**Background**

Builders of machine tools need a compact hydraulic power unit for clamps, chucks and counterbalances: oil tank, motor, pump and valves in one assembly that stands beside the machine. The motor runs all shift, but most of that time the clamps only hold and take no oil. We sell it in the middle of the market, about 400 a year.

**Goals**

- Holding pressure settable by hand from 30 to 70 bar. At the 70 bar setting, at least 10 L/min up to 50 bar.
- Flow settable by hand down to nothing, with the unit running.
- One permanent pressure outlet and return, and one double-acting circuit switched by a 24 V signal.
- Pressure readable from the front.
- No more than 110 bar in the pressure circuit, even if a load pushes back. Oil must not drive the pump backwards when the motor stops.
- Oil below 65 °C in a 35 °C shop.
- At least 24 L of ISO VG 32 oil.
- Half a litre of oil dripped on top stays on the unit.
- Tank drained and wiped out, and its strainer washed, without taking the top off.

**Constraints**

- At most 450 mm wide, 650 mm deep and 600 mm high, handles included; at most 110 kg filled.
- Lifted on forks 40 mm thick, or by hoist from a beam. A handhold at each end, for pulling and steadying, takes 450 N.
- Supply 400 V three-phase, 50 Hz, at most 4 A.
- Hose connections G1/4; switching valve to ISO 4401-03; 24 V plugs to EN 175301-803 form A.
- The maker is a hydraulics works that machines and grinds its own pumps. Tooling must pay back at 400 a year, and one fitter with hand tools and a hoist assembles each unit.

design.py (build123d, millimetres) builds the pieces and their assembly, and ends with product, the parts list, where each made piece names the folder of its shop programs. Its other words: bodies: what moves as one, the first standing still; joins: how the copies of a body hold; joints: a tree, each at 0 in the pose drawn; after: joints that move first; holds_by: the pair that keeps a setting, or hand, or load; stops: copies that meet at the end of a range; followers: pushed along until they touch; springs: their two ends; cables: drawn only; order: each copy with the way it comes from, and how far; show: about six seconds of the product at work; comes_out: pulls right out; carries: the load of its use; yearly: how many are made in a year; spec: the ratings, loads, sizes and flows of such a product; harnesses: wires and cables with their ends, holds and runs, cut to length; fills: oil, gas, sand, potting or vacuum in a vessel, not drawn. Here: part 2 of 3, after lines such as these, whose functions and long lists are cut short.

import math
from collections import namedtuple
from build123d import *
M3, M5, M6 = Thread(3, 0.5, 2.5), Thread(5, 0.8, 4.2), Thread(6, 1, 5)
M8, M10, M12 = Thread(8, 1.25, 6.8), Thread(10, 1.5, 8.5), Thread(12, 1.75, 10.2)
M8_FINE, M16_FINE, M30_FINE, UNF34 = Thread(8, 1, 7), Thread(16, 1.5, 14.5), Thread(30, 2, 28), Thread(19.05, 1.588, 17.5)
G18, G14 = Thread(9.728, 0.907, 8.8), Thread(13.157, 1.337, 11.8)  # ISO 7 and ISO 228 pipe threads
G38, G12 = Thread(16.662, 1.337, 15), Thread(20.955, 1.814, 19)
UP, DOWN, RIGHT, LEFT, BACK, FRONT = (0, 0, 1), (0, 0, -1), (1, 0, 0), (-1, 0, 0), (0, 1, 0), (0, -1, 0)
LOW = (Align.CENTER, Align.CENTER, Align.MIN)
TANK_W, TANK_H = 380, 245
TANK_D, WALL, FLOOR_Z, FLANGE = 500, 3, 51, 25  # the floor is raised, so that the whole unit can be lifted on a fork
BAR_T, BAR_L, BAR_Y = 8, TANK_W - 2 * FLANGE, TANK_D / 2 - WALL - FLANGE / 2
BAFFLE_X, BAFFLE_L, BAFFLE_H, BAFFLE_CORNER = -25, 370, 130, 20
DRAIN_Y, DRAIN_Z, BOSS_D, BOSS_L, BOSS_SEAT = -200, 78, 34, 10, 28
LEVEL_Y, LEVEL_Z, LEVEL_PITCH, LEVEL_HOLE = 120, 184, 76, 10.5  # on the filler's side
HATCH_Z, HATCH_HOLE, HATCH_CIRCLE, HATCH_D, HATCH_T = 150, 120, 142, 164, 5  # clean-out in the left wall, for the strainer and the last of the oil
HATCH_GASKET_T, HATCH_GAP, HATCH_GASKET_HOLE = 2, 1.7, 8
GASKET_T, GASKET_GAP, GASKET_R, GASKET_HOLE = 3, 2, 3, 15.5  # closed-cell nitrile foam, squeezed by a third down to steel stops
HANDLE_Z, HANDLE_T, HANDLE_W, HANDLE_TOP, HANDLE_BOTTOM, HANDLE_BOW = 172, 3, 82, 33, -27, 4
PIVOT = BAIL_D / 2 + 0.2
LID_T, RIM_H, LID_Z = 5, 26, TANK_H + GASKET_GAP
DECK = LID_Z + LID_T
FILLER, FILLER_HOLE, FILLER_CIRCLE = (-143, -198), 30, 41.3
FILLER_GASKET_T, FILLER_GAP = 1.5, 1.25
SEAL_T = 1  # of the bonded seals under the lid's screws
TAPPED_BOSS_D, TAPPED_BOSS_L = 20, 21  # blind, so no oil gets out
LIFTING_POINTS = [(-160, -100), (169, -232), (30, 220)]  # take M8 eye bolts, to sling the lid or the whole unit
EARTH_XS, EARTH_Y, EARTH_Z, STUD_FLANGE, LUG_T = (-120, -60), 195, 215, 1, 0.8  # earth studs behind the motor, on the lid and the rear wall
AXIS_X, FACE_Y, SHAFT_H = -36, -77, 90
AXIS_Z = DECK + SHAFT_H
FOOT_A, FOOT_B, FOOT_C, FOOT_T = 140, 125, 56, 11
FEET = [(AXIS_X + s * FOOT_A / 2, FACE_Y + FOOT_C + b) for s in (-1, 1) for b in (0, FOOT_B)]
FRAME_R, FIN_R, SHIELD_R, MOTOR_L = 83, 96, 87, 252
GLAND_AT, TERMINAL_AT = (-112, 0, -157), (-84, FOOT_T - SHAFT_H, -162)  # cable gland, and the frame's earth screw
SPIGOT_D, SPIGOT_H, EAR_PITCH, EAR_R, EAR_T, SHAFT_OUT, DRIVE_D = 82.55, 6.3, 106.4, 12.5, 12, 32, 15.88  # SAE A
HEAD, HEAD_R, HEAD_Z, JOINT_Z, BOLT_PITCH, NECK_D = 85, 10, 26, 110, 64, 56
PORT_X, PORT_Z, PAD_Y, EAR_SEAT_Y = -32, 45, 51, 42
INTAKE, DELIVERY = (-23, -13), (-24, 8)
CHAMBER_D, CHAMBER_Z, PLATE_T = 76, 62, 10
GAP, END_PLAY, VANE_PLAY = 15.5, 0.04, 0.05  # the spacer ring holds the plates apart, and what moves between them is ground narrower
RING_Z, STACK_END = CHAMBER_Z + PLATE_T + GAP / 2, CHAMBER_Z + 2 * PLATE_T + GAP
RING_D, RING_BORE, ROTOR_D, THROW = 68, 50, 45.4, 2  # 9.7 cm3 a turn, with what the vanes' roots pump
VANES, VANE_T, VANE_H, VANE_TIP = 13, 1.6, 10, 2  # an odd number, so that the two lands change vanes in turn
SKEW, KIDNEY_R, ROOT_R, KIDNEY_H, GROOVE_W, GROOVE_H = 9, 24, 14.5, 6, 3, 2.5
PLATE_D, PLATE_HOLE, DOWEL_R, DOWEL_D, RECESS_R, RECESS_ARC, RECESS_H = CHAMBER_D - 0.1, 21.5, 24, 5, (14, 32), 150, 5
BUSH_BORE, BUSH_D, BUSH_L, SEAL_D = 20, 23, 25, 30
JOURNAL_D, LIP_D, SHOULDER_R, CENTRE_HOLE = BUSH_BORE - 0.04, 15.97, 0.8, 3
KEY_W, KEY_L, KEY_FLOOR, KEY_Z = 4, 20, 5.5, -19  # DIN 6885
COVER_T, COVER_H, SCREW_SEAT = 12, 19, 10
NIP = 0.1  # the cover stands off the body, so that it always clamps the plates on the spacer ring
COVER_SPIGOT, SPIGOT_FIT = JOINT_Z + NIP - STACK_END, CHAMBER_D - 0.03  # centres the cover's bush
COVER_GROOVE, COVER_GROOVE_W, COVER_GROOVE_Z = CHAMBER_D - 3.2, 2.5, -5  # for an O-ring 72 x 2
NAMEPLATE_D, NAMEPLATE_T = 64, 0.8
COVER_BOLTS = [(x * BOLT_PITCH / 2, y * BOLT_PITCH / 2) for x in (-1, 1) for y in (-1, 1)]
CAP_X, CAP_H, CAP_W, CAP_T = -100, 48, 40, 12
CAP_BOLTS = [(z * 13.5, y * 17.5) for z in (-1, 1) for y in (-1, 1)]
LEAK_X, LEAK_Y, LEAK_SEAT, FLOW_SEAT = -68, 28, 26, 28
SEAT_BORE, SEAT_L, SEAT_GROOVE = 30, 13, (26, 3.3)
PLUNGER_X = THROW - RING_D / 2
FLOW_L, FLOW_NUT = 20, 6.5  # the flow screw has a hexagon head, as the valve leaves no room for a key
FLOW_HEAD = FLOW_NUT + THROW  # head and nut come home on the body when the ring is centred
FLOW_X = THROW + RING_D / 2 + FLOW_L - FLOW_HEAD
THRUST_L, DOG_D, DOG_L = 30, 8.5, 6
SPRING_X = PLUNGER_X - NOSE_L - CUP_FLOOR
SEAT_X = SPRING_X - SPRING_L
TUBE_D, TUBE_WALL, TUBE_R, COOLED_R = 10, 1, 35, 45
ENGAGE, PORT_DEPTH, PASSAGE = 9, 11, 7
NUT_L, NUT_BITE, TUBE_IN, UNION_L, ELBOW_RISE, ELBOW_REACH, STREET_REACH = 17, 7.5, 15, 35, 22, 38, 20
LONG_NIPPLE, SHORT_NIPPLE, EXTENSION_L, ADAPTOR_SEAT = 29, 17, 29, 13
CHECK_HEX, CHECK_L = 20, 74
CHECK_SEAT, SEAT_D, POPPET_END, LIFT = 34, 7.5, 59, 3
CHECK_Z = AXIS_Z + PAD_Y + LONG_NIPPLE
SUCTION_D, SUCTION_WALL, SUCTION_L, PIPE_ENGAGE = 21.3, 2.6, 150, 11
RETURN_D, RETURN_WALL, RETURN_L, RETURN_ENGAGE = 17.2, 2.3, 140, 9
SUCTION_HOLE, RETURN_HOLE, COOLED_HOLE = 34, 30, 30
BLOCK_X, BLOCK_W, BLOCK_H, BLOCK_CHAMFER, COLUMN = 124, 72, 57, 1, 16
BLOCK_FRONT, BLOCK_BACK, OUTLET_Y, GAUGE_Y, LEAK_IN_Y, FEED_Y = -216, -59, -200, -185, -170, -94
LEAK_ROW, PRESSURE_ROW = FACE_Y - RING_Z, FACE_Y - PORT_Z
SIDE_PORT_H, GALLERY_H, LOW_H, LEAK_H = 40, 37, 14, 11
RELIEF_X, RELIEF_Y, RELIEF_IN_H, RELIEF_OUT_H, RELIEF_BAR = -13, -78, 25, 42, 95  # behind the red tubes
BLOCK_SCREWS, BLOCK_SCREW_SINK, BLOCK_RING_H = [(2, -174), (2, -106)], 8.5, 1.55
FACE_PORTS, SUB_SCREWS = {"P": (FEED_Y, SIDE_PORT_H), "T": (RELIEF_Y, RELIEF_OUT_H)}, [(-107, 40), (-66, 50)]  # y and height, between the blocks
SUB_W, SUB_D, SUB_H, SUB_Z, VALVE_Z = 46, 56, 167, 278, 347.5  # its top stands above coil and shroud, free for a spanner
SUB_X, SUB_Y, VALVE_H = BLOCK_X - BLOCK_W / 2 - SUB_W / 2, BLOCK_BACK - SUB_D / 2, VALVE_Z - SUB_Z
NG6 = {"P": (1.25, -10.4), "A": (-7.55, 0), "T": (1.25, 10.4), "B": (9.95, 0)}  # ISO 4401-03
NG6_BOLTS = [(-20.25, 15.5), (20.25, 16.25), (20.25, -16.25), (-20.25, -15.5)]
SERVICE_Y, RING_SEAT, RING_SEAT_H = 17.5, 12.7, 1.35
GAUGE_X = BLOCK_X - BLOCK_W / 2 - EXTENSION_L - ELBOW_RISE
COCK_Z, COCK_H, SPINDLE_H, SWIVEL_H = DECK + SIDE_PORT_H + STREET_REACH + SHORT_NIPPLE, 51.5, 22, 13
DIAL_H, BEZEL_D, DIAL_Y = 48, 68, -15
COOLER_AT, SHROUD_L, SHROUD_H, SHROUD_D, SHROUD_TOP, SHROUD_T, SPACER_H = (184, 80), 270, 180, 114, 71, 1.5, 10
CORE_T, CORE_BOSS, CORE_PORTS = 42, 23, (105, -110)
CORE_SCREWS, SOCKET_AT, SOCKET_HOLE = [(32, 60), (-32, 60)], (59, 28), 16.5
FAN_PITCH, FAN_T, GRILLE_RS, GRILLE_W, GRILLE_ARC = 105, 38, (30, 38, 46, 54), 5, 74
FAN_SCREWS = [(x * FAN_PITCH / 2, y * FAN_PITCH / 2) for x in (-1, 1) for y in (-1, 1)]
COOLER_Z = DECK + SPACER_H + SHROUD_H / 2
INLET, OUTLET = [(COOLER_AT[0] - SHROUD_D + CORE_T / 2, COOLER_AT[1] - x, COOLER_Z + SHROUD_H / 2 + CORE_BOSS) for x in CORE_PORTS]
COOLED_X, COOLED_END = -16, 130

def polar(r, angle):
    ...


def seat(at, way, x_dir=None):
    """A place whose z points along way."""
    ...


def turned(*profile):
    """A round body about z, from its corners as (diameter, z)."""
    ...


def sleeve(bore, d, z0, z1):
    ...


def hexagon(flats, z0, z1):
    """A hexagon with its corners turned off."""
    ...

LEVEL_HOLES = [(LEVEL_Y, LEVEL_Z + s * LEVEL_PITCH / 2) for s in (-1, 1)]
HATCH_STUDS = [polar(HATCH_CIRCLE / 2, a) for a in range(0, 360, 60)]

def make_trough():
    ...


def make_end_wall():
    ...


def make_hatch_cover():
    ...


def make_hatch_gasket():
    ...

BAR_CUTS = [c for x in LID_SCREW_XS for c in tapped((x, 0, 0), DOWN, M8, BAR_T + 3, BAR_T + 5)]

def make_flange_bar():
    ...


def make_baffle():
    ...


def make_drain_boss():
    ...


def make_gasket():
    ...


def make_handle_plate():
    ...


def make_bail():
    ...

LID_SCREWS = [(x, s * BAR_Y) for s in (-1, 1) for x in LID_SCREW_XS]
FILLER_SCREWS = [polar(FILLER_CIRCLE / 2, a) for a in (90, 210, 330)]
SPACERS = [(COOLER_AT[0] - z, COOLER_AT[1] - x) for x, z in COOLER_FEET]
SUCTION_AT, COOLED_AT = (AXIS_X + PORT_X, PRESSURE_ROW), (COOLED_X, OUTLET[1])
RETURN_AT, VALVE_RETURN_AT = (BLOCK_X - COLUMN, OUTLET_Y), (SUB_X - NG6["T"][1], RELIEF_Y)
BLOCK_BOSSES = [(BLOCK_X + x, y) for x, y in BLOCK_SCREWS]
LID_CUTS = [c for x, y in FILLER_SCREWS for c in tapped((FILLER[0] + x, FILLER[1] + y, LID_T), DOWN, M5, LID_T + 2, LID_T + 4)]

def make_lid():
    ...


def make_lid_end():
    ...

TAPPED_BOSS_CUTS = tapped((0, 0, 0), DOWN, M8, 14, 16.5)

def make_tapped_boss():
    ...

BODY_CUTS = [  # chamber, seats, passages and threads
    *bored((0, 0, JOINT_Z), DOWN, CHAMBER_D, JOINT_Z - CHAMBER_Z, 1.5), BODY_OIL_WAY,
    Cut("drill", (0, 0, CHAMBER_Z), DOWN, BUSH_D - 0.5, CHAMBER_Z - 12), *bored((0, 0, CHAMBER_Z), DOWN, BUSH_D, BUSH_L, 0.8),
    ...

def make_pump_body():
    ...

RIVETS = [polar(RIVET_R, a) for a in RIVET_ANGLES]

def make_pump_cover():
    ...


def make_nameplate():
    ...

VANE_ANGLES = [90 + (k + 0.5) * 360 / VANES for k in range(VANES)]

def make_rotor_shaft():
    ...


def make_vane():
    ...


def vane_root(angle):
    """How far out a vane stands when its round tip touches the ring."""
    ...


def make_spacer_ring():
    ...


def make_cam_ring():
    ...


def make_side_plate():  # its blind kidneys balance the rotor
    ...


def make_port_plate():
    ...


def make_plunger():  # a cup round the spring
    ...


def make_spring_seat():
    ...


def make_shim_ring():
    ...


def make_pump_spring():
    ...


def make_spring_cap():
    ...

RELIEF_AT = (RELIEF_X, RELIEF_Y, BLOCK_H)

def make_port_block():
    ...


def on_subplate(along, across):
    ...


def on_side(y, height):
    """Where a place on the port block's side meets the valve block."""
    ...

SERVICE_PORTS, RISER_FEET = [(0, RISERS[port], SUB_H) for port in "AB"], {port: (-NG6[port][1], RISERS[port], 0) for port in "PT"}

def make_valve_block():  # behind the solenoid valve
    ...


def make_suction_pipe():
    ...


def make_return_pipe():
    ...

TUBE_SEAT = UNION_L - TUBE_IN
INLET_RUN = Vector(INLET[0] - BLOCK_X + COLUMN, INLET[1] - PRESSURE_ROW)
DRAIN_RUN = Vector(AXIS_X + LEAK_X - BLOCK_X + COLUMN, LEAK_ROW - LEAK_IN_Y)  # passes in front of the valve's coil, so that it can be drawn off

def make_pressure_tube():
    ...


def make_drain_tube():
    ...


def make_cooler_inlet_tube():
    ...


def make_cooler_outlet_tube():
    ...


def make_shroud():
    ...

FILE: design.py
# ---------------------------------------------------------------- Bought: motor

def make_motor_housing():
    with BuildPart() as housing:
        add(turned((0, 0), (132, 0), (136, -12), (2 * SHIELD_R - 6, -24), (2 * SHIELD_R, -28), (2 * SHIELD_R, -40), (2 * FRAME_R, -40), (2 * FRAME_R, -200), (0, -200)))
        with BuildSketch(Plane.XY.offset(-42)):  # fins
            for start, count in ((-30, 11), (100, 6)):
                with PolarLocations(FRAME_R - 2, count, start, 10 * count):
                    RectangleRounded(FIN_R - FRAME_R + 2, 5, 1.5, align=(Align.MIN, Align.CENTER))
        extrude(amount=-155)
        with BuildSketch(Plane.XY.offset(-24)):  # lugs of the end shield
            with Locations(*[Rot(0, 0, a) * Pos(88, 0) for a in (90, 205, 335)]):
                RectangleRounded(22, 19, 3)
        extrude(amount=-30)
        for angle in (205, 335):
            add(Pos(*polar(89, angle), -24) * hexagon(10, 0, 4))
        with Locations(*[Rot(0, 0, a) * Pos(73, 0, -19) for a in (40, 140, 220, 320)]):
            Box(18, 7, 16)  # ribs
        with BuildSketch(Plane.XY.offset(15 - FOOT_C)):  # feet
            Polygon((40, -SHAFT_H), (90, -SHAFT_H), (90, FOOT_T - SHAFT_H), (58, FOOT_T - SHAFT_H), (60, -50), (40, -60), align=None)
            mirror(about=Plane.YZ)
        extrude(amount=-FOOT_B - 30)
        with Locations(*[seat((x - AXIS_X, -SHAFT_H, FACE_Y - y), BACK) for x, y in FEET]):
            Cylinder(5, FOOT_T, align=LOW, mode=Mode.SUBTRACT)
        with BuildSketch(Plane.XY.offset(-62)):  # terminal box, up to its slanted joint
            Polygon((-70, -24), (-70, 30), (-90, 30), (-90, 57), (-100, 58), (-106, 66), (-137, -24), align=None)
        extrude(amount=GLAND_AT[2] + 62)
        add(Pos(GLAND_AT) * hexagon(22, -16, 0))
        add(Pos(GLAND_AT) * sleeve(0, 18, -22, 0))  # cable gland
        add(seat(TERMINAL_AT, BACK) * (sleeve(0, M5.d, 0, LUG_T) + hexagon(8, LUG_T, LUG_T + 3.5)))  # earth screw
        add(sleeve(0, SPIGOT_D + 0.05, -SPIGOT_H - 0.7, 0), mode=Mode.SUBTRACT)
        add(sleeve(0, 30.1, -200, 0), mode=Mode.SUBTRACT)
        add(sleeve(0, 81, -161, -59), mode=Mode.SUBTRACT)
        with GridLocations(0, EAR_PITCH, 1, 2):
            Hole(M10.d / 2, 20)
    return housing.part


def make_terminal_cover():
    with BuildPart() as cover:
        with BuildSketch(Plane.XY.offset(-61)) as outline:
            Polygon((-106, 66), (-147, 57), (-147, -24), (-137, -24), align=None)
            fillet(outline.vertices().sort_by_distance((-147, 57))[0], 12)
        extrude(amount=-97)
        fillet(cover.edges().filter_by(Plane.XY).filter_by(lambda e: e.center().X < -125 and e.center().Y > -20 and abs(e.center().Y - 21) > 1), 5)
        with BuildSketch(Plane((-121.5, 21, -109.5), x_dir=UP, z_dir=(-90, 31, 0))):  # the rim at the joint
            RectangleRounded(103, 102, 5)
        extrude(amount=3)
    return cover.part


def make_motor_cowl():  # behind the motor
    with BuildPart() as cowl:
        for wall, mode in ((0, Mode.ADD), (1.5, Mode.SUBTRACT)):
            with BuildPart(mode=mode) as cup:
                with BuildSketch(Plane.XY.offset(wall - MOTOR_L)):
                    Circle(FIN_R - wall)
                    split(bisect_by=Plane.XZ.offset(FRAME_R + 1.5 - wall), keep=Keep.BOTTOM)
                extrude(amount=MOTOR_L - 197)
                fillet(cup.edges().group_by(Axis.Z)[0], 10 - wall)
        with BuildSketch(Plane.XY.offset(-MOTOR_L)):
            with GridLocations(11, 11, 12, 12) as grid:
                places = [p for p in grid.local_locations if 18 < p.position.length < 66]
            with Locations(*places):
                Rectangle(8, 8)
        extrude(amount=2, mode=Mode.SUBTRACT)
    return cowl.part


def make_motor_shaft():  # hollow, with rotor and fan
    with BuildPart() as shaft:
        add(sleeve(0, 30, -240, -SPIGOT_H - 1.7))
        add(sleeve(0, 80, -160, -60))  # rotor
        with Locations((0, 0, -224)), PolarLocations(42, 7):
            Box(60, 3, 30)  # fan
        add(sleeve(0, DRIVE_D + 0.02, -SHAFT_OUT - 3, 0), mode=Mode.SUBTRACT)
        Box(KEY_W, DRIVE_D / 2 + 1.8, 2 * SHAFT_OUT + 6, align=(Align.CENTER, Align.MIN, Align.CENTER), mode=Mode.SUBTRACT)
    return shaft.part


# ---------------------------------------------------------------- Bought: fittings, valves, gauge

def make_tube_nut():
    with BuildPart() as nut:
        add(hexagon(19, -NUT_L, 0))
        Hole(TUBE_D / 2)
        add(sleeve(0, M16_FINE.d, -NUT_L, -NUT_BITE), mode=Mode.SUBTRACT)
    return nut.part


def make_union():
    with BuildPart() as union:
        add([sleeve(0, G14.d, -ENGAGE, 5), hexagon(17, 5, 14), sleeve(0, M16_FINE.d, 14, UNION_L - NUT_BITE)])
        Hole(PASSAGE / 2)
        add(sleeve(0, TUBE_D, TUBE_SEAT, UNION_L), mode=Mode.SUBTRACT)
    return union.part


def elbow(branch):
    """A forged elbow with a male R1/4 leg; branch is what stands on its other leg."""
    corner = seat((0, 0, ELBOW_RISE), RIGHT)
    with BuildPart() as body:
        add(sleeve(0, 16, 9, ELBOW_RISE + 8))
        fillet(body.edges().group_by(Axis.Z)[-1], 6.5)
        add([sleeve(0, G14.d, -ENGAGE, 9), corner * sleeve(0, 15, 0, 7), corner * branch])
        with Locations(corner):
            Box(11, 17, 11)  # spanner flats
        add(sleeve(0, PASSAGE, -ENGAGE, ELBOW_RISE + 4), mode=Mode.SUBTRACT)
        add(corner * sleeve(0, PASSAGE - 0.5, 0, 8), mode=Mode.SUBTRACT)
    return body.part


def make_elbow():
    stop, face = ELBOW_REACH - TUBE_IN, ELBOW_REACH - NUT_BITE
    return elbow(turned((PASSAGE, 7), (15, 7), (15, 17), (M16_FINE.d, 17), (M16_FINE.d, face), (TUBE_D, face), (TUBE_D, stop), (PASSAGE, stop)))


def make_street_elbow():
    floor = STREET_REACH - PORT_DEPTH
    return elbow(turned((PASSAGE, 6), (17, 6), (21, 8), (21, STREET_REACH), (G14.d, STREET_REACH), (G14.d, floor), (PASSAGE, floor)))


def make_nipple(length, flats):
    with BuildPart() as nipple:
        add([sleeve(0, G14.d, -ENGAGE, length + ENGAGE), hexagon(flats, 0.3 * length, 0.7 * length)])
        Hole(PASSAGE / 2)
    return nipple.part


def make_extension():
    with BuildPart() as extension:
        add([sleeve(0, G14.d, -ENGAGE, 6), hexagon(17, 6, EXTENSION_L)])
        Hole(PASSAGE / 2)
        add(sleeve(0, G14.d, EXTENSION_L - PORT_DEPTH, EXTENSION_L), mode=Mode.SUBTRACT)
    return extension.part


def make_adaptor():
    with BuildPart() as adaptor:
        add([sleeve(0, G14.d, -ENGAGE, ADAPTOR_SEAT + 12), hexagon(17, 5, ADAPTOR_SEAT)])
        Hole(PASSAGE / 2)
    return adaptor.part


def make_cap_nut(flats, height, thread, depth):
    with BuildPart() as cap:
        add(hexagon(flats, 0, height))
        Hole(thread.d / 2, depth)
    return cap.part


def keyed(solid, top, flats, depth):
    """A screw or plug with a hexagon socket."""
    with BuildPart() as screw:
        add(solid)
        with BuildSketch(Plane.XY.offset(top)):
            RegularPolygon(flats / 2, 6, major_radius=False)
        extrude(amount=-depth, mode=Mode.SUBTRACT)
    return screw.part


def make_set_screw(d, length, key):
    return keyed(turned((0, 0), (d, 0), (d, 0.6 - length), (d - 1.2, -length), (0, -length)), 0, key, min(0.39 * length, key))


def make_thrust_screw():
    shank = THRUST_L - DOG_L
    return keyed(turned((0, 0), (M12.d, 0), (M12.d, 1 - shank), (M12.d - 2, -shank), (DOG_D, -shank), (DOG_D, -THRUST_L), (0, -THRUST_L)), 0, 6, 6)


def make_check_body():  # its spring is not drawn
    with BuildPart() as body:
        add(hexagon(CHECK_HEX, 0, CHECK_L))
        Hole(SEAT_D / 2)
        add([sleeve(0, G14.d, 0, PORT_DEPTH), sleeve(0, G14.core, CHECK_SEAT, POPPET_END + LIFT), sleeve(0, G14.d, CHECK_L - PORT_DEPTH + 1, CHECK_L)], mode=Mode.SUBTRACT)
    return body.part


def make_poppet():
    guide = G14.core - 0.1
    with BuildPart() as poppet:
        add(turned((0, CHECK_SEAT - 1), (SEAT_D - 2, CHECK_SEAT - 1), (SEAT_D + 1.5, CHECK_SEAT + 0.75), (SEAT_D + 1.5, 45), (guide, 46), (guide, POPPET_END), (0, POPPET_END)))
        add([sleeve(0, 6.5, 38, POPPET_END), seat((0, 0, 41), RIGHT) * sleeve(0, 5, -guide, guide)], mode=Mode.SUBTRACT)
    return poppet.part


def make_relief_valve():  # its inside is not drawn
    with BuildPart() as valve:
        add(turned((7, -28), (12.64, -28), (12.64, -19), (9.7, -19), (9.7, -13), (UNF34.d, -13), (UNF34.d, -3), (15.9, -3), (15.9, 0), (13.3, 0), (13.3, 60), (0, 60), (0, -18), (7, -18)))
        add(hexagon(22.2, 0, 8))
    return keyed(valve.part, 60, 6, 6)


def make_cock_body():
    spindle = seat((0, 0, SPINDLE_H), FRONT)
    with BuildPart() as body:
        with Locations((0, 0, SWIVEL_H)):
            Box(22, 22, COCK_H - SWIVEL_H, align=LOW)
        fillet(body.edges().filter_by(Axis.Z), 3)
        add([sleeve(0, 13, ENGAGE, PORT_DEPTH), sleeve(0, 11, PORT_DEPTH, SWIVEL_H)])  # collar, which the swivel nut draws on the nipple
        add(spindle * hexagon(17, 11, 27))  # bonnet with the stem's packing
        add([sleeve(0, G14.d, COCK_H - 14, COCK_H), spindle * sleeve(0, M8_FINE.d, 0, 27), spindle * sleeve(0, 3, -6, 0),
             Pos(0, 3) * sleeve(0, 3.5, 0, SPINDLE_H + 2), Pos(0, -3) * sleeve(0, 3.5, SPINDLE_H, COCK_H)], mode=Mode.SUBTRACT)
    return body.part


def make_swivel_nut():  # undone, it lets isolator and gauge lift off without turning
    with BuildPart() as nut:
        add(make_nut(11.2, 19, SWIVEL_H - 0.2))
        add(sleeve(0, G14.d, 0, PORT_DEPTH), mode=Mode.SUBTRACT)
    return nut.part


def make_handwheel():
    with BuildPart() as wheel:
        with BuildSketch(Plane.XY.offset(36)) as star:
            Circle(34)
            with PolarLocations(38, 4, 8):
                Circle(21.5, mode=Mode.SUBTRACT)
            fillet(star.vertices().filter_by(lambda v: abs(v.Y) > 1), 4.4)
        extrude(amount=11)
        fillet(wheel.edges().filter_by(Plane.XY), 3)
        add(turned((0, 45), (15, 45), (19, 47), (0, 47)), mode=Mode.SUBTRACT)
        add(keyed(turned((0, 45), (10, 45), (10, 46.5), (8, 48), (5, 49), (0, 49)), 49, 3, 2.5))  # its screw
        add(turned((0, -1.5), (5, 1), (5, 8), (M8_FINE.d, 8), (M8_FINE.d, 31), (15, 31), (19, 36), (0, 36)))  # needle and hub
    return wheel.part


DIAL = seat((0, DIAL_Y, DIAL_H), FRONT, RIGHT)


def make_gauge_stem():
    with BuildPart() as stem:
        Box(14, 14, DIAL_H, align=LOW)
        add(DIAL * sleeve(0, 62, -30, 0), mode=Mode.SUBTRACT)
        add([sleeve(0, G14.d, -11, 0), sleeve(0, 5, -13, 0)])
        Hole(1.25, 14)
    return stem.part


def make_gauge_case():
    return DIAL * turned((0, -25), (58, -25), (62, -23), (62, -2), (BEZEL_D, -2), (BEZEL_D, 3), (BEZEL_D - 4, 6), (59, 6), (59, 0), (0, 0))


def make_gauge_dial():
    with BuildPart() as dial:
        with BuildSketch():
            Circle(29.5)
            with PolarLocations(25, 51, -45, 270, endpoint=True):
                Rectangle(2, 0.3, mode=Mode.SUBTRACT)
            with PolarLocations(24, 6, -45, 270, endpoint=True):
                Rectangle(4.5, 0.8, mode=Mode.SUBTRACT)
        extrude(amount=0.5)
        with Locations((-5, -17), (5, -17)):
            Cylinder(1.6, 1.2, align=LOW)  # screws
        Cylinder(0.5, 2.5, align=LOW)  # the pointer's arbor
    return dial.part


def make_gauge_pointer():
    with BuildPart() as pointer:
        with BuildSketch(Plane.XY.offset(1.6)):
            Polygon((-12, -2.8), (-6, -0.9), (24, -0.3), (24, 0.3), (-6, 0.9), (-12, 2.8), align=None)
            Circle(2.8)
            Circle(0.53, mode=Mode.SUBTRACT)
        extrude(amount=0.6)
    return pointer.part


def make_gauge_marker():
    with BuildPart() as marker:
        with BuildSketch(Plane.XZ):  # it clips over the bezel
            Polygon((20, 5.5), (29.5, 5.5), (29.5, 6), (32, 6), (34, 3), (34, -2), (33.2, -2), (34.4, -4), (35.2, -4), (35.2, 3.4), (32.6, 7.2), (20, 7.2), align=None)
        extrude(amount=2.4, both=True)
        chamfer(marker.edges().filter_by(Axis.Z).group_by(Axis.X)[0], 2.2)
    return marker.part


def make_valve_body():
    with BuildPart() as body:
        Box(65, 46, 46, align=LOW)
        chamfer(body.edges().filter_by(Axis.X).group_by(Axis.Z)[-1], 2)
        add([seat((32.5, 0, 23), RIGHT) * sleeve(0, 20, 0, 46), seat((78.5, 0, 23), RIGHT) * sleeve(0, 32, 0, 14), seat((-32.5, 0, 23), LEFT) * hexagon(27, 0, 14)])  # pole tube, nut, spring cap
        with Locations(*[(x, y, 46) for x, y in NG6_BOLTS]):
            CounterBoreHole(2.75, 4.6, 8)
        with Locations(*NG6.values()):
            Hole(3.75, 14)
            Hole(RING_SEAT / 2, RING_SEAT_H)
        add(sleeve(0, M3.d, 39, 46), mode=Mode.SUBTRACT)  # for the plug's screw
    return body.part


def make_valve_coil():
    with BuildPart() as coil:
        add(sleeve(20, 45, 0, 46))
        with PolarLocations(22.5, 12):
            Box(2, 1.5, 46, align=LOW, mode=Mode.SUBTRACT)
    return coil.part


def make_plug():
    """EN 175301-803 form A, with its gland toward -x."""
    with BuildPart() as plug:
        Box(28, 28, 26, align=LOW)
        fillet(plug.edges().filter_by(Axis.Z), 3)
        add([sleeve(0, 6, 26, 28), sleeve(0, M3.d, -5, 0), seat((-14, -2, 14), LEFT) * sleeve(0, 14, 0, 14), seat((-28, -2, 14), LEFT) * hexagon(15, 0, 6)])
    return plug.part


def make_socket():
    with BuildPart() as socket:
        Box(29, 29, 4, align=LOW)
        add(sleeve(0, M16_FINE.d, -12, 0))
        with Locations((-3, 0, -18), (3, 0, -18)):
            Box(0.8, 3, 6, align=LOW)  # solder tags
        add(sleeve(0, M3.d, -3, 4), mode=Mode.SUBTRACT)
    return socket.part


# ---------------------------------------------------------------- Bought: cooler, tank fittings

CORE_L, CORE_Z = SHROUD_L - 2 * SHROUD_T, SHROUD_D - CORE_T / 2


def make_core():  # inside the shroud
    top, bottom, header = SHROUD_H / 2, 7 - SHROUD_H / 2, 20
    middle = (top + bottom) / 2
    with BuildPart() as core:
        with BuildSketch(Plane.XY.offset(CORE_Z)):
            with Locations((0, middle)):
                Rectangle(CORE_L, top - bottom)
                with GridLocations(14, 64, 18, 2):
                    Rectangle(9, 63, mode=Mode.SUBTRACT)  # air ways between tubes and fins
        extrude(amount=CORE_T / 2, both=True)
        with BuildSketch(Plane.XY.offset(CORE_Z)):
            with Locations((0, middle)), GridLocations(14, 0, 17, 1):
                Rectangle(3, top - bottom - header)  # oil tubes
            for x, y, length in ((0, bottom + header / 2, 250), (-66, top - header / 2, 120), (59, top - header / 2, 124)):
                with Locations((x, y)):
                    Rectangle(length, header - 6)  # headers, the upper one divided
        extrude(amount=CORE_T / 2 - 3, both=True, mode=Mode.SUBTRACT)
        with Locations(*[(s * (CORE_L / 2 - 3.5), 0, CORE_Z - 20) for s in (-1, 1)]):
            Box(7, 110, 50)  # side brackets
        ports = [seat((x, top, CORE_Z), BACK) for x in CORE_PORTS]
        add([port * (sleeve(0, 21, 0, CORE_BOSS - 11) + hexagon(22, CORE_BOSS - 11, CORE_BOSS)) for port in ports])
        add([port * sleeve(0, G14.d, -5, CORE_BOSS) for port in ports], mode=Mode.SUBTRACT)
        with Locations(Plane.YZ), Locations(*CORE_SCREWS):
            Hole(M6.d / 2, CORE_L)
    return core.part


def make_fan_frame():  # inside the shroud
    with BuildPart() as frame:
        with BuildSketch(Plane.XY, Plane.XY.offset(FAN_T - 5)):
            RectangleRounded(120, 120, 6)
        extrude(amount=5)
        Cylinder(59.8, FAN_T, align=LOW)
        Hole(57.8)
        add(sleeve(0, 54, 0, 4.5))
        with PolarLocations(42, 4):
            Box(33, 4.6, 4.5, align=LOW)
        with Locations(*FAN_SCREWS):
            Cylinder(4.5, FAN_T, align=LOW)
            Hole(2.15)
        add(sleeve(0, 8, 0, 25))
    return frame.part


def make_fan_rotor():
    with BuildPart() as rotor:
        with Locations((0, 0, 21)), PolarLocations(38, 5):
            Box(31, 36, 1.5, rotation=(45, 0, 0))
        add(sleeve(0, 54, 5, FAN_T - 0.5))
        Hole(4.03, 25)
    return rotor.part


def make_filler_neck():  # under the cap
    with BuildPart() as neck:
        add([sleeve(26, 52, 0, 3), sleeve(26, M30_FINE.d, 3, 22), turned((26, 0), (28, 0), (28, -65), (0, -65), (0, -64), (26, -64))])
        with Locations(*FILLER_SCREWS):
            Hole(2.75)
        with Locations((0, 0, -36)), PolarLocations(13.5, 12):
            Box(3, 2, 48, mode=Mode.SUBTRACT)  # basket
    return neck.part


def make_filler_gasket():
    with BuildPart() as gasket:
        add(sleeve(FILLER_HOLE, 52, 0, FILLER_GASKET_T))
        with Locations(*FILLER_SCREWS):
            Hole(2.75)
    return gasket.part


def make_filler_cap():
    with BuildPart() as cap:
        add(sleeve(0, 52, 10, 37))
        fillet(cap.edges().group_by(Axis.Z)[-1], 4)
        with PolarLocations(34, 8, 22.5 + 12):
            add(turned((0, 0), (22, 0), (22, 26), (19, 31), (12, 35), (0, 36)), mode=Mode.SUBTRACT)  # finger flutes
        add([sleeve(0, M30_FINE.d, 10, 22), sleeve(0, 26, 22, 24), sleeve(0, 40, 24, 30)], mode=Mode.SUBTRACT)
        with PolarLocations(18, 6):
            Hole(1.5, 25)  # air ways
    return cap.part


def make_strainer():  # in the tank
    with BuildPart() as strainer:
        add([hexagon(30, -15, 0), sleeve(0, 58, -95, -15)])
        add([sleeve(0, G12.d, -20, 0), sleeve(0, 54, -92, -18)], mode=Mode.SUBTRACT)
        with Locations((0, 0, -55)), PolarLocations(28, 24):
            Box(4, 3, 64, mode=Mode.SUBTRACT)  # pleated mesh
    return strainer.part


def make_level_gauge():  # on the left wall; the bores and seals of its bolts are left out
    with BuildPart() as gauge:
        Box(35, 108, 17, align=LOW)
        fillet(gauge.edges().filter_by(Axis.Z), 8)
        with Locations((0, 0, 17)):
            Box(17.5, 50, 4, mode=Mode.SUBTRACT)
        with GridLocations(0, LEVEL_PITCH, 1, 2):
            add([sleeve(0, M10.d, -21, 0), hexagon(15, 17, 22)])
    return gauge.part


def make_grommet(bore, hole):  # drawn as stretched over its pipe, behind the lid's rim
    return turned((bore, 2), (hole + 6, 2), (hole + 6, 0), (hole, 0), (hole, -LID_T), (hole + 3, -LID_T), (hole - 2, -LID_T - 3), (bore, -LID_T - 3))


# ---------------------------------------------------------------- Bought: standard parts

def make_cap_screw(d, length):
    head, key = {5: (8.5, 4), 6: (10, 5), 8: (13, 6)}[d]
    return keyed(turned((0, -length), (d - 1.2, -length), (d, 0.6 - length), (d, 0), (head, 0), (head, 0.9 * d), (0.9 * head, d), (0, d)), d, key, 0.55 * d)


def make_bolt(d, length):
    flats, height = {6: (10, 4), 8: (13, 5.3), 10: (16, 6.4)}[d]
    with BuildPart() as bolt:
        add([hexagon(flats, 0, height), turned((0, 0), (d, 0), (d, 0.6 - length), (d - 1.2, -length), (0, -length))])
    return bolt.part


def make_pan_screw(d, length):
    head, height = {4: (8, 3.1), 5: (9.5, 3.7), 6: (12, 4.6)}[d]
    with BuildPart() as screw:
        add(turned((0, -length), (d - 1, -length), (d, 0.5 - length), (d, 0), (head, 0), (head, 0.45 * height), (0.6 * head, height), (0, height)))
        with Locations((0, 0, height)), PolarLocations(0, 2, 0, 180):
            Box(0.5 * head, 0.2 * d, height, mode=Mode.SUBTRACT)
    return screw.part


def make_nut(d, flats, height):
    with BuildPart() as nut:
        add(hexagon(flats, 0, height))
        Hole(d / 2)
    return nut.part


def make_lock_nut(d, flats, height, collar):
    with BuildPart() as nut:
        add([make_nut(d, flats, height), turned((d, height), (0.94 * flats, height), (0.8 * flats, collar), (d, collar))])
    return nut.part


def make_o_ring(bore, cord):
    with BuildPart() as ring:
        Torus((bore + cord) / 2, cord / 2)
    return ring.part


def make_weld_stud(length):
    return turned((0, 0), (7.5, 0), (7.5, STUD_FLANGE), (M6.d, STUD_FLANGE), (M6.d, length), (0, length))


def make_key(width, length):
    with BuildPart() as key:
        with BuildSketch():
            SlotOverall(length, width)
        extrude(amount=width)
    return key.part


def make_shaft_seal():
    return turned((19, 0), (29, 0), (SEAL_D, 0.7), (SEAL_D, 6.3), (29, 7), (26.5, 7), (26, 2), (20, 2), (21, 6.6), (19, 6.6), (LIP_D, 5.2), (LIP_D, 4.8), (19, 2))


def make_taper_plug(thread, length, key):
    return keyed(sleeve(0, thread.d, -length, 0), 0, key, length / 2)


# ---------------------------------------------------------------- Assembly

PUMP = seat((AXIS_X, FACE_Y, AXIS_Z), FRONT, RIGHT)
CARTRIDGE = PUMP * Pos(0, 0, RING_Z)
COVER = PUMP * Pos(0, 0, JOINT_Z + NIP)
CAP = CARTRIDGE * seat((CAP_X, 0, 0), LEFT, UP)
THRUST, FLOW = CARTRIDGE * seat((THROW / 2, PAD_Y, 0), BACK, RIGHT), CARTRIDGE * seat((FLOW_X, 0, 0), RIGHT)
CHECK = Pos(*SUCTION_AT, CHECK_Z)
BLOCK = Pos(BLOCK_X, 0, DECK)
SUB = Pos(SUB_X, SUB_Y, SUB_Z)
VALVE = SUB * seat(on_subplate(0, 0), FRONT, UP)
COCK = Pos(GAUGE_X, GAUGE_Y, COCK_Z)
GAUGE = COCK * Pos(0, 0, COCK_H)
COOLER = seat((*COOLER_AT, COOLER_Z), LEFT, FRONT)
SOCKET = COOLER * seat((SHROUD_L / 2, *SOCKET_AT), RIGHT, BACK)
WALLS = [Rot(0, 0, a) * Pos(0, -TANK_D / 2) for a in (0, 180)]
HANDLES = [wall * seat((0, 0, HANDLE_Z), FRONT, RIGHT) for wall in WALLS]
DRAIN = seat((-TANK_W / 2, DRAIN_Y, DRAIN_Z), LEFT)
HATCH = seat((-TANK_W / 2, 0, HATCH_Z), LEFT, FRONT)
NECK = Pos(*FILLER, DECK + FILLER_GAP)
ELBOWS = [CHECK * Pos(0, 0, CHECK_L), seat(INLET, UP, -INLET_RUN)]
UNIONS = [*[BLOCK * Pos(x, y, BLOCK_H) for x, y in ((COLUMN, PRESSURE_ROW), (-COLUMN, PRESSURE_ROW), (-COLUMN, LEAK_IN_Y))],
          Pos(AXIS_X + LEAK_X, LEAK_ROW, AXIS_Z + LEAK_Y), Pos(OUTLET) * seat((-STREET_REACH, 0, ELBOW_RISE), LEFT, BACK)]
TUBE_NUTS = [u * Pos(0, 0, UNION_L) for u in UNIONS] + [e * seat((ELBOW_REACH, 0, ELBOW_RISE), RIGHT, BACK) for e in ELBOWS]
OUTLETS = [BLOCK * Pos(x, OUTLET_Y, BLOCK_H) for x in (COLUMN, -COLUMN)]
PIPE_TOP = AXIS_Z - PAD_Y + PIPE_ENGAGE
PLATES = [CARTRIDGE * Rot(0, 0, SKEW) * Rot(0, a, 0) * Pos(0, 0, -GAP / 2 - PLATE_T) for a in (0, 180)]
STUDS = [*[Pos(x, EARTH_Y, DECK) for x in EARTH_XS], seat((EARTH_XS[1], TANK_D / 2, EARTH_Z), BACK)]
LID_HEADS = [Pos(x, y, DECK) for x, y in LID_SCREWS]

if __name__ == "__main__":
    handle_plate, bail, flange_bar, lid_end, vane = make_handle_plate(), make_bail(), make_flange_bar(), make_lid_end(), make_vane()
    return_pipe, tube_nut, union, tube_elbow, street_elbow, plug = make_return_pipe(), make_tube_nut(), make_union(), make_elbow(), make_street_elbow(), make_plug()
    washer_m8, nut_m8, nut_m6, port_plug = sleeve(8.4, 16, 0, 1.6), make_lock_nut(8, 13, 6.8, 9.2), make_lock_nut(6, 10, 5.2, 7), make_taper_plug(G14, 10, 7)
    dowel = turned((0, 0), (DOWEL_D - 1, 0), (DOWEL_D, 0.5), (DOWEL_D, 9.5), (DOWEL_D - 1, 10), (0, 10))
    end_wall, tapped_boss, bush, stud, face_ring = make_end_wall(), make_tapped_boss(), sleeve(BUSH_BORE, BUSH_D, 0, BUSH_L), make_weld_stud(20), make_o_ring(9, 1.8)
    assembly = Compound(children=[
        Pos(0, 0, FLOOR_Z) * make_trough(),  # Trough-1
        *[wall * end_wall for wall in WALLS],  # End wall
        *[Pos(0, s * BAR_Y, TANK_H) * flange_bar for s in (-1, 1)],  # Flange bar
        seat((BAFFLE_X, WALL - TANK_D / 2, FLOOR_Z + WALL), RIGHT, BACK) * make_baffle(),  # Baffle-1
        DRAIN * make_drain_boss(),  # Drain boss-1
        DRAIN * Pos(0, 0, BOSS_L + 1) * make_taper_plug(G12, 10, 10),  # Drain plug-1
        *[h * handle_plate for h in HANDLES],  # Handle plate
        *[h * Pos(0, 0, PIVOT) * bail for h in HANDLES],  # Bail
        seat((-TANK_W / 2, LEVEL_Y, LEVEL_Z), LEFT, FRONT) * make_level_gauge(),  # Level gauge-1
        *[seat((WALL - TANK_W / 2, y, z), RIGHT) * make_nut(10, 16, 5) for y, z in LEVEL_HOLES],  # Level gauge nut
        *[HATCH * Pos(p) * stud for p in HATCH_STUDS],  # Hatch stud
        HATCH * Pos(0, 0, (HATCH_GAP - HATCH_GASKET_T) / 2) * make_hatch_gasket(),  # Hatch gasket-1
        HATCH * Pos(0, 0, HATCH_GAP) * make_hatch_cover(),  # Hatch cover-1
        *[HATCH * Pos(x, y, HATCH_GAP + HATCH_T) * nut_m6 for x, y in HATCH_STUDS],  # Hatch nut
        Pos(0, 0, TANK_H + (GASKET_GAP - GASKET_T) / 2) * make_gasket(),  # Gasket-1
        *[Pos(x, y, TANK_H) * sleeve(8.4, 15, 0, GASKET_GAP) for x, y in LID_SCREWS],  # Gasket stop
        Pos(0, 0, LID_Z) * make_lid(),  # Lid-1
        *[wall * seat((0, LID_T, LID_Z), FRONT, RIGHT) * lid_end for wall in WALLS],  # Lid end
        *[Pos(x, y, LID_Z) * tapped_boss for x, y in BLOCK_BOSSES],  # Tapped boss
        *[Pos(x, y, DECK + TAPPED_BOSS_L) * tapped_boss for x, y in LIFTING_POINTS],  # Tapped boss
        *[place * make_weld_stud(12) for place in STUDS],  # Earth stud
        *[place * Pos(0, 0, STUD_FLANGE + LUG_T) * nut_m6 for place in STUDS],  # Earth nut
        *[head * sleeve(8.7, 14, 0, SEAL_T) for head in LID_HEADS],  # Bonded seal M8
        *[head * Pos(0, 0, SEAL_T) * make_cap_screw(8, 16) for head in LID_HEADS],  # Screw M8x16
        Pos(*FILLER, DECK + (FILLER_GAP - FILLER_GASKET_T) / 2) * make_filler_gasket(),  # Filler gasket-1
        NECK * make_filler_neck(),  # Filler neck-1
        NECK * make_filler_cap(),  # Filler cap-1
        *[NECK * Pos(x, y, 3) * make_pan_screw(5, 10) for x, y in FILLER_SCREWS],  # Filler screw
        PUMP * make_motor_housing(),  # Motor housing-1
        PUMP * make_terminal_cover(),  # Terminal cover-1
        PUMP * make_motor_cowl(),  # Motor cowl-1
        PUMP * make_motor_shaft(),  # Motor shaft-1
        *[seat((x, y, LID_Z), DOWN) * make_bolt(8, 30) for x, y in FEET],  # Foot bolt
        *[Pos(x, y, DECK + FOOT_T) * washer_m8 for x, y in FEET],  # Washer M8
        *[Pos(x, y, DECK + FOOT_T + 1.6) * nut_m8 for x, y in FEET],  # Foot nut
        PUMP * make_pump_body(),  # Pump body-1
        PUMP * Pos(0, 0, -SPIGOT_H + 1) * make_shaft_seal(),  # Shaft seal-1
        *[PUMP * Pos(0, 0, z) * bush for z in (CHAMBER_Z - BUSH_L, STACK_END)],  # Bush
        PUMP * Pos(*polar(DOWEL_R, SKEW), CHAMBER_Z - 6) * dowel,  # Dowel-1
        COVER * Pos(*polar(DOWEL_R, 180 + SKEW), -COVER_SPIGOT - 4) * dowel,  # Dowel-2
        PUMP * Pos(*DELIVERY, CHAMBER_Z - RING_SEAT_H / 2) * make_o_ring(12.5, 1.8),  # Delivery O-ring-1
        PLATES[0] * make_port_plate(),  # Port plate-1
        PLATES[1] * make_side_plate(),  # Side plate-1
        CARTRIDGE * make_spacer_ring(),  # Spacer ring-1
        PUMP * make_rotor_shaft(),  # Rotor shaft-1
        PUMP * seat((0, KEY_FLOOR, KEY_Z), BACK, UP) * make_key(KEY_W, KEY_L),  # Drive key-1
        *[CARTRIDGE * Rot(0, 0, a) * Pos(vane_root(a), 0) * vane for a in VANE_ANGLES],  # Vane
        CARTRIDGE * Pos(THROW, 0) * make_cam_ring(),  # Cam ring-1
        COVER * Pos(0, 0, COVER_GROOVE_Z) * make_o_ring(72, 2),  # Cover O-ring-1
        COVER * make_pump_cover(),  # Pump cover-1
        *[COVER * Pos(x, y, SCREW_SEAT) * make_cap_screw(8, 25) for x, y in COVER_BOLTS],  # Cover screw
        COVER * Pos(0, 0, COVER_H) * make_nameplate(),  # Nameplate-1
        *[COVER * Pos(x, y, COVER_H + NAMEPLATE_T) * turned((0, -4.5), (2, -4.5), (2, 0), (4, 0), (3, 1), (0, 1.4)) for x, y in RIVETS],  # Drive rivet
        THRUST * Pos(0, 0, RING_D / 2 + 0.02 + THRUST_L - PAD_Y) * make_thrust_screw(),  # Thrust screw-1
        THRUST * sleeve(12.2, 16, 0, 1.5),  # Copper ring-1
        THRUST * Pos(0, 0, 1.5) * make_cap_nut(19, 16, M12, 13),  # Cap nut-1
        FLOW * Pos(0, 0, FLOW_HEAD) * make_bolt(8, FLOW_L),  # Flow screw-1
        FLOW * make_nut(8, 13, FLOW_NUT),  # Sealing nut-1
        CARTRIDGE * seat((THROW / 2, -RING_D / 2 - 10.05, 0), FRONT) * make_set_screw(6, 10, 3),  # Keeper screw-1
        CARTRIDGE * seat((PLUNGER_X, 0, 0), LEFT, UP) * make_plunger(),  # Plunger-1
        CARTRIDGE * seat((SPRING_X, 0, 0), LEFT) * make_pump_spring(),  # Pump spring-1
        CARTRIDGE * seat((SEAT_X, 0, 0), RIGHT) * make_spring_seat(),  # Spring seat-1
        CARTRIDGE * seat((SEAT_X, 0, 0), RIGHT) * make_shim_ring(),  # Shim ring-1
        CARTRIDGE * seat((SEAT_X - SEAT_L / 2, 0, 0), RIGHT) * make_o_ring(25, 2.5),  # Seat O-ring-1
        CAP * make_spring_cap(),  # Spring cap-1
        *[CAP * Pos(x, y, CAP_T) * make_cap_screw(6, 20) for x, y in CAP_BOLTS],  # Cap screw
        CARTRIDGE * seat((SEAT_X - SEAT_L - 40, 0, 0), LEFT) * make_set_screw(12, 40, 6),  # Pressure screw-1
        CAP * Pos(0, 0, CAP_T) * make_nut(12, 18, 10.8),  # Locknut-1
        *[PUMP * Pos(0, s * EAR_PITCH / 2, EAR_T) * sleeve(10.5, 20, 0, 2) for s in (-1, 1)],  # Washer M10
        *[PUMP * Pos(0, s * EAR_PITCH / 2, EAR_T + 2) * make_bolt(10, 30) for s in (-1, 1)],  # Pump bolt
        Pos(*SUCTION_AT, PIPE_TOP) * make_suction_pipe(),  # Suction pipe-1
        Pos(*SUCTION_AT, PIPE_TOP - SUCTION_L + PIPE_ENGAGE) * make_strainer(),  # Strainer-1
        Pos(*SUCTION_AT, DECK) * make_grommet(SUCTION_D, SUCTION_HOLE),  # Suction grommet-1
        Pos(*SUCTION_AT, AXIS_Z + PAD_Y) * make_nipple(LONG_NIPPLE, 17),  # Long nipple-1
        CHECK * make_check_body(),  # Check body-1
        CHECK * make_poppet(),  # Poppet-1
        *[e * tube_elbow for e in ELBOWS],  # Elbow
        *[u * union for u in UNIONS],  # Union
        *[n * tube_nut for n in TUBE_NUTS],  # Tube nut
        UNIONS[0] * Pos(0, 0, TUBE_SEAT) * make_pressure_tube(),  # Pressure tube-1
        UNIONS[1] * seat((0, 0, TUBE_SEAT), UP, INLET_RUN) * make_cooler_inlet_tube(),  # Cooler inlet tube-1
        UNIONS[2] * seat((0, 0, TUBE_SEAT), UP, DRAIN_RUN) * make_drain_tube(),  # Drain tube-1
        Pos(*COOLED_AT, COOLED_END) * make_cooler_outlet_tube(),  # Cooler outlet tube-1
        seat((*COOLED_AT, LID_Z), DOWN) * make_grommet(TUBE_D, COOLED_HOLE),  # Tube grommet-1
        BLOCK * make_port_block(),  # Port block-1
        Pos(*RETURN_AT, DECK + BLOCK_RING_H / 2) * make_o_ring(20, 2),  # Block O-ring-1
        *[Pos(x, y, DECK + BLOCK_H - BLOCK_SCREW_SINK) * make_cap_screw(8, 65) for x, y in BLOCK_BOSSES],  # Screw M8x65
        BLOCK * Pos(RELIEF_AT) * make_relief_valve(),  # Relief valve-1
        *[BLOCK * seat((x, BLOCK_BACK, z), BACK) * port_plug for x, z in ((COLUMN, GALLERY_H), (-COLUMN, LEAK_H))],  # Port plug
        BLOCK * seat((COLUMN, BLOCK_FRONT - 2.5, LOW_H), FRONT) * port_plug,  # Port plug-3
        *[place * keyed(turned((0, -9), (G14.d, -9), (G14.d, 0), (18, 0), (18, 3), (0, 3)), 3, 6, 5)
          for place in (*[SUB * Pos(at) for at in SERVICE_PORTS], BLOCK * Pos(COLUMN, RELIEF_Y, BLOCK_H))],  # Blanking plug
        *[o * make_adaptor() for o in OUTLETS],  # Outlet adaptor
        *[o * Pos(0, 0, ADAPTOR_SEAT + 3) * make_cap_nut(16, 15, G14, 9) for o in OUTLETS],  # Outlet cap
        Pos(*RETURN_AT, DECK + RETURN_ENGAGE) * return_pipe,  # Return pipe-1
        Pos(*VALVE_RETURN_AT, SUB_Z + RETURN_ENGAGE) * return_pipe,  # Return pipe-2

        Pos(*VALVE_RETURN_AT, DECK) * make_grommet(RETURN_D, RETURN_HOLE),  # Return grommet-1
        SUB * make_valve_block(),  # Valve block-1
        SUB * seat(RISER_FEET["P"], DOWN) * make_taper_plug(G18, 8, 5),  # Small plug-1
        BLOCK * seat((0.5 - BLOCK_W / 2, RELIEF_Y, RELIEF_IN_H), LEFT) * make_taper_plug(G18, 8, 5),  # Small plug-2
        *[SUB * seat(on_side(*at), LEFT) * Pos(0, 0, SUB_W) * make_cap_screw(6, 55) for at in SUB_SCREWS],  # Block screw
        *[VALVE * Pos(x, y, RING_SEAT_H / 2) * face_ring for x, y in NG6.values()],  # Face O-ring
        *[SUB * seat(on_side(*at), LEFT) * Pos(0, 0, RING_SEAT_H / 2) * face_ring for at in FACE_PORTS.values()],  # Face O-ring
        VALVE * make_valve_body(),  # Valve body-1
        VALVE * seat((32.5, 0, 23), RIGHT) * make_valve_coil(),  # Valve coil-1
        VALVE * Pos(0, 0, 46) * plug,  # Valve plug-1
        *[VALVE * Pos(x, y, 38) * make_cap_screw(5, 45) for x, y in NG6_BOLTS],  # Valve screw
        BLOCK * seat((-BLOCK_W / 2, GAUGE_Y, SIDE_PORT_H), LEFT, BACK) * make_extension(),  # Extension-1
        seat((GAUGE_X + ELBOW_RISE, GAUGE_Y, DECK + SIDE_PORT_H), LEFT, UP) * street_elbow,  # Gauge elbow-1
        seat(OUTLET, UP, LEFT) * street_elbow,  # Cooler elbow-1
        COCK * Pos(0, 0, -SHORT_NIPPLE) * make_nipple(SHORT_NIPPLE, 14),  # Short nipple-1
        COCK * make_cock_body(),  # Isolator body-1
        COCK * make_swivel_nut(),  # Swivel nut-1
        COCK * seat((0, 0, SPINDLE_H), FRONT, RIGHT) * make_handwheel(),  # Handwheel-1
        GAUGE * make_gauge_stem(),  # Gauge stem-1
        GAUGE * make_gauge_case(),  # Gauge case-1
        GAUGE * DIAL * make_gauge_dial(),  # Gauge dial-1
        GAUGE * DIAL * Rot(0, 0, 225) * make_gauge_pointer(),  # Gauge pointer-1
        GAUGE * DIAL * sleeve(0, 59, 3.5, 5.5),  # Gauge window-1
        GAUGE * DIAL * Rot(0, 0, 123) * make_gauge_marker(),  # Gauge marker-1
        COOLER * make_shroud(),  # Shroud-1
        COOLER * make_core(),  # Cooler core-1
        *[COOLER * seat((s * SHROUD_L / 2, y, z), (s, 0, 0)) * make_pan_screw(6, 10) for s in (1, -1) for y, z in CORE_SCREWS],  # Core screw
        COOLER * Pos(0, 0, SHROUD_T) * make_fan_frame(),  # Fan frame-1
        COOLER * Pos(0, 0, SHROUD_T) * make_fan_rotor(),  # Fan rotor-1
        *[COOLER * seat((x, y, 0), DOWN) * make_pan_screw(4, 45) for x, y in FAN_SCREWS],  # Fan screw
        *[COOLER * Pos(x, y, SHROUD_T + FAN_T) * make_lock_nut(4, 7, 3.2, 5) for x, y in FAN_SCREWS],  # Fan nut
        SOCKET * make_socket(),  # Fan socket-1
        SOCKET * Pos(0, 0, -SHROUD_T - 8) * make_nut(16, 24, 8),  # Socket nut-1
        SOCKET * Pos(0, 0, 4) * plug,  # Fan plug-1
        *[Pos(x, y, DECK) * stud for x, y in SPACERS[:-1]],  # Cooler stud
        Pos(*SPACERS[-1], DECK) * stud,  # Cooler pin-1
        *[Pos(x, y, DECK) * sleeve(8.4, 14, 0, SPACER_H) for x, y in SPACERS],  # Spacer
        *[Pos(x, y, DECK + SPACER_H + SHROUD_T) * nut_m6 for x, y in SPACERS[:-1]],  # Cooler nut
    ])


# ---------------------------------------------------------------- Product

def thread(is_male, size, start, end):
    return {"male": is_male, "d": size.d, "pitch": size.pitch, "from": start, "to": end}


def male(size, z0, z1):
    return thread(True, size, (0, 0, z0), (0, 0, z1))


def female(size, z0, z1):
    return thread(False, size, (0, 0, z0), (0, 0, z1))


def taps(cuts):
    return [thread(False, c, c.at, tuple(Vector(c.at) + c.depth * Vector(c.way))) for c in cuts if c.tool == "tap"]


def made(name, material, finish, *threads):
    return {name: {"folder": name.lower().replace(" ", "_"), "material": material, "finish": finish, **({"threads": list(threads)} if threads else {})}}


def bought(name, sold_as, material, finish, grams, *threads, **more):
    return {name: {"bought": sold_as, "material": material, "finish": finish, "grams": grams, **({"threads": list(threads)} if threads else {}), **more}}


def grommet(name, pipe, hole):
    return bought(name, f"grommet for pipe {pipe}, hole {hole}, plate {LID_T}, NBR", "rubber NBR", "black rubber", 5)


def weld_stud(name, length, grams):
    return bought(name, f"weld stud M6 x {length}, ISO 13918 PT, steel 4.8, copper plated", S235, "copper", grams, male(M6, 2, length))


def copies(name, *numbers):
    return [f"{name}-{n}" for n in numbers]


def put(names, way=None, travel=None, **more):
    return {"put": [names] if isinstance(names, str) else names, **({"from": way, "travel": travel} if way else {}), **more}


def group(name, *steps):
    return {"group": name, "steps": list(steps)}


S235, FREE_STEEL, STEEL = "mild steel S235", "free-cutting steel 11SMnPb30", "steel"
GREY, BLACK, RED, YELLOW, BLUE = "#a9bcc6 paint", "#1f2020 paint", "#7a0c14 paint", "#dca410 paint", "#0c56b0 paint"
BLACKENED, YELLOW_ZINC = "blackened steel", "brass"
MOTOR = "three-phase motor, IEC 90L feet, hollow shaft SAE A, 4 poles, 400 V 1.5 kW, with thermal protector"
GAUGE_UNIT = "glycerine pressure gauge 63 mm, 0 to 100 bar, R1/4 below"
ISOLATOR = "gauge isolator needle valve, swivel nut G1/4 below, Rc1/4 above, 250 bar, with packed stem"
CHECK_VALVE = "in-line check valve Rc1/4, 250 bar, opens at 0.5 bar, hardened poppet"
SOLENOID_VALVE = "solenoid valve 4/2, NG6, spring return, 24 V 30 W, with plug"
FAN = "ribbed axial fan 120 x 38, 24 V 7 W"
FAN_CONNECTOR = "power inlet socket EN 175301-803 form A, 24 V, with plug"
STREET_THREADS = [male(G14, -ENGAGE, 9), thread(False, G14, (STREET_REACH, 0, ELBOW_RISE), (STREET_REACH - PORT_DEPTH, 0, ELBOW_RISE))]
VANE_COPIES = copies("Vane", *range(1, VANES + 1))
AXIS = (AXIS_X, LEAK_ROW, AXIS_Z)
SEAT_TRAVEL = SEAT_X - SEAT_L - CAP_X
NUT_TURN = 360 * (FLOW_HEAD - FLOW_NUT) / M8.pitch
BAIL_PIVOTS = [(0, s * (TANK_D / 2 + PIVOT), HANDLE_Z) for s in (-1, 1)]


def on_axis(x):
    return AXIS_X + x, LEAK_ROW, AXIS_Z


def at(place, *point):
    return tuple(round(v, 2) for v in (place * Pos(*point)).position)


GLAND = at(PUMP * Pos(GLAND_AT), 0, 0, -22)
SEALED = {  # threads made up with anaerobic pipe sealant, which holds against vibration and yields to a spanner; the taper threads of bought fittings are drawn parallel
    "Pump body-1": ["Suction pipe-1", "Long nipple-1", "Union-4", "Keeper screw-1"], "Motor housing-1": copies("Pump bolt", 1, 2), "Check body-1": ["Long nipple-1", "Elbow-1"],
    "Port block-1": [*copies("Union", 1, 2, 3), *copies("Port plug", 1, 2, 3), *copies("Outlet adaptor", 1, 2), "Small plug-2", "Extension-1", "Return pipe-1"],
    "Valve block-1": ["Small plug-1", "Return pipe-2"], "Gauge elbow-1": ["Extension-1", "Short nipple-1"], "Isolator body-1": ["Gauge stem-1"],
    "Cooler core-1": ["Elbow-2", "Cooler elbow-1", *copies("Core screw", 1, 2, 3, 4)], "Cooler elbow-1": ["Union-5"],
    "Suction pipe-1": ["Strainer-1"], "Drain boss-1": ["Drain plug-1"], "Lid-1": copies("Filler screw", 1, 2, 3)}
SIX, LID_BOSSES, COOLER_STUDS = range(1, 7), copies("Tapped boss", 1, 2, 3, 4, 5), [*copies("Cooler stud", 1, 2, 3), "Cooler pin-1"]

product = {
    "name": "Compact hydraulic power unit",
    "yearly": 400,
    "pieces": {
        **made("Trough", S235, GREY), **made("End wall", S235, GREY), **made("Baffle", S235, GREY),
        **made("Hatch cover", S235, GREY), **made("Hatch gasket", "rubber NBR", "black rubber"),
        **made("Flange bar", S235, GREY, *taps(BAR_CUTS)),
        **made("Drain boss", S235, GREY, female(G12, BOSS_L, -WALL)),
        **made("Handle plate", "structural steel S355", GREY), **made("Bail", "steel C45", GREY),
        **made("Gasket", "foam", "black rubber"),  # closed-cell nitrile
        **made("Lid", S235, GREY, *taps(LID_CUTS)), **made("Lid end", S235, GREY), **made("Tapped boss", S235, GREY, *taps(TAPPED_BOSS_CUTS)),
        **made("Pump body", "cast iron", BLACK, *taps(BODY_CUTS)), **made("Pump cover", "cast iron", BLACK),
        **made("Nameplate", "aluminium 5052-H32", "#1b2a94 paint"),
        **made("Rotor shaft", "alloy steel 42CrMo4", STEEL), **made("Spacer ring", "steel C45", STEEL),
        **made("Vane", "high-speed steel M2", STEEL), **made("Cam ring", "bearing steel 100Cr6", STEEL),
        **made("Port plate", "phosphor bronze", "bronze"), **made("Side plate", "phosphor bronze", "bronze"),
        **made("Plunger", "case-hardening steel 16MnCr5", STEEL), **made("Pump spring", "spring steel", STEEL), **made("Spring seat", FREE_STEEL, STEEL), **made("Shim ring", FREE_STEEL, STEEL),
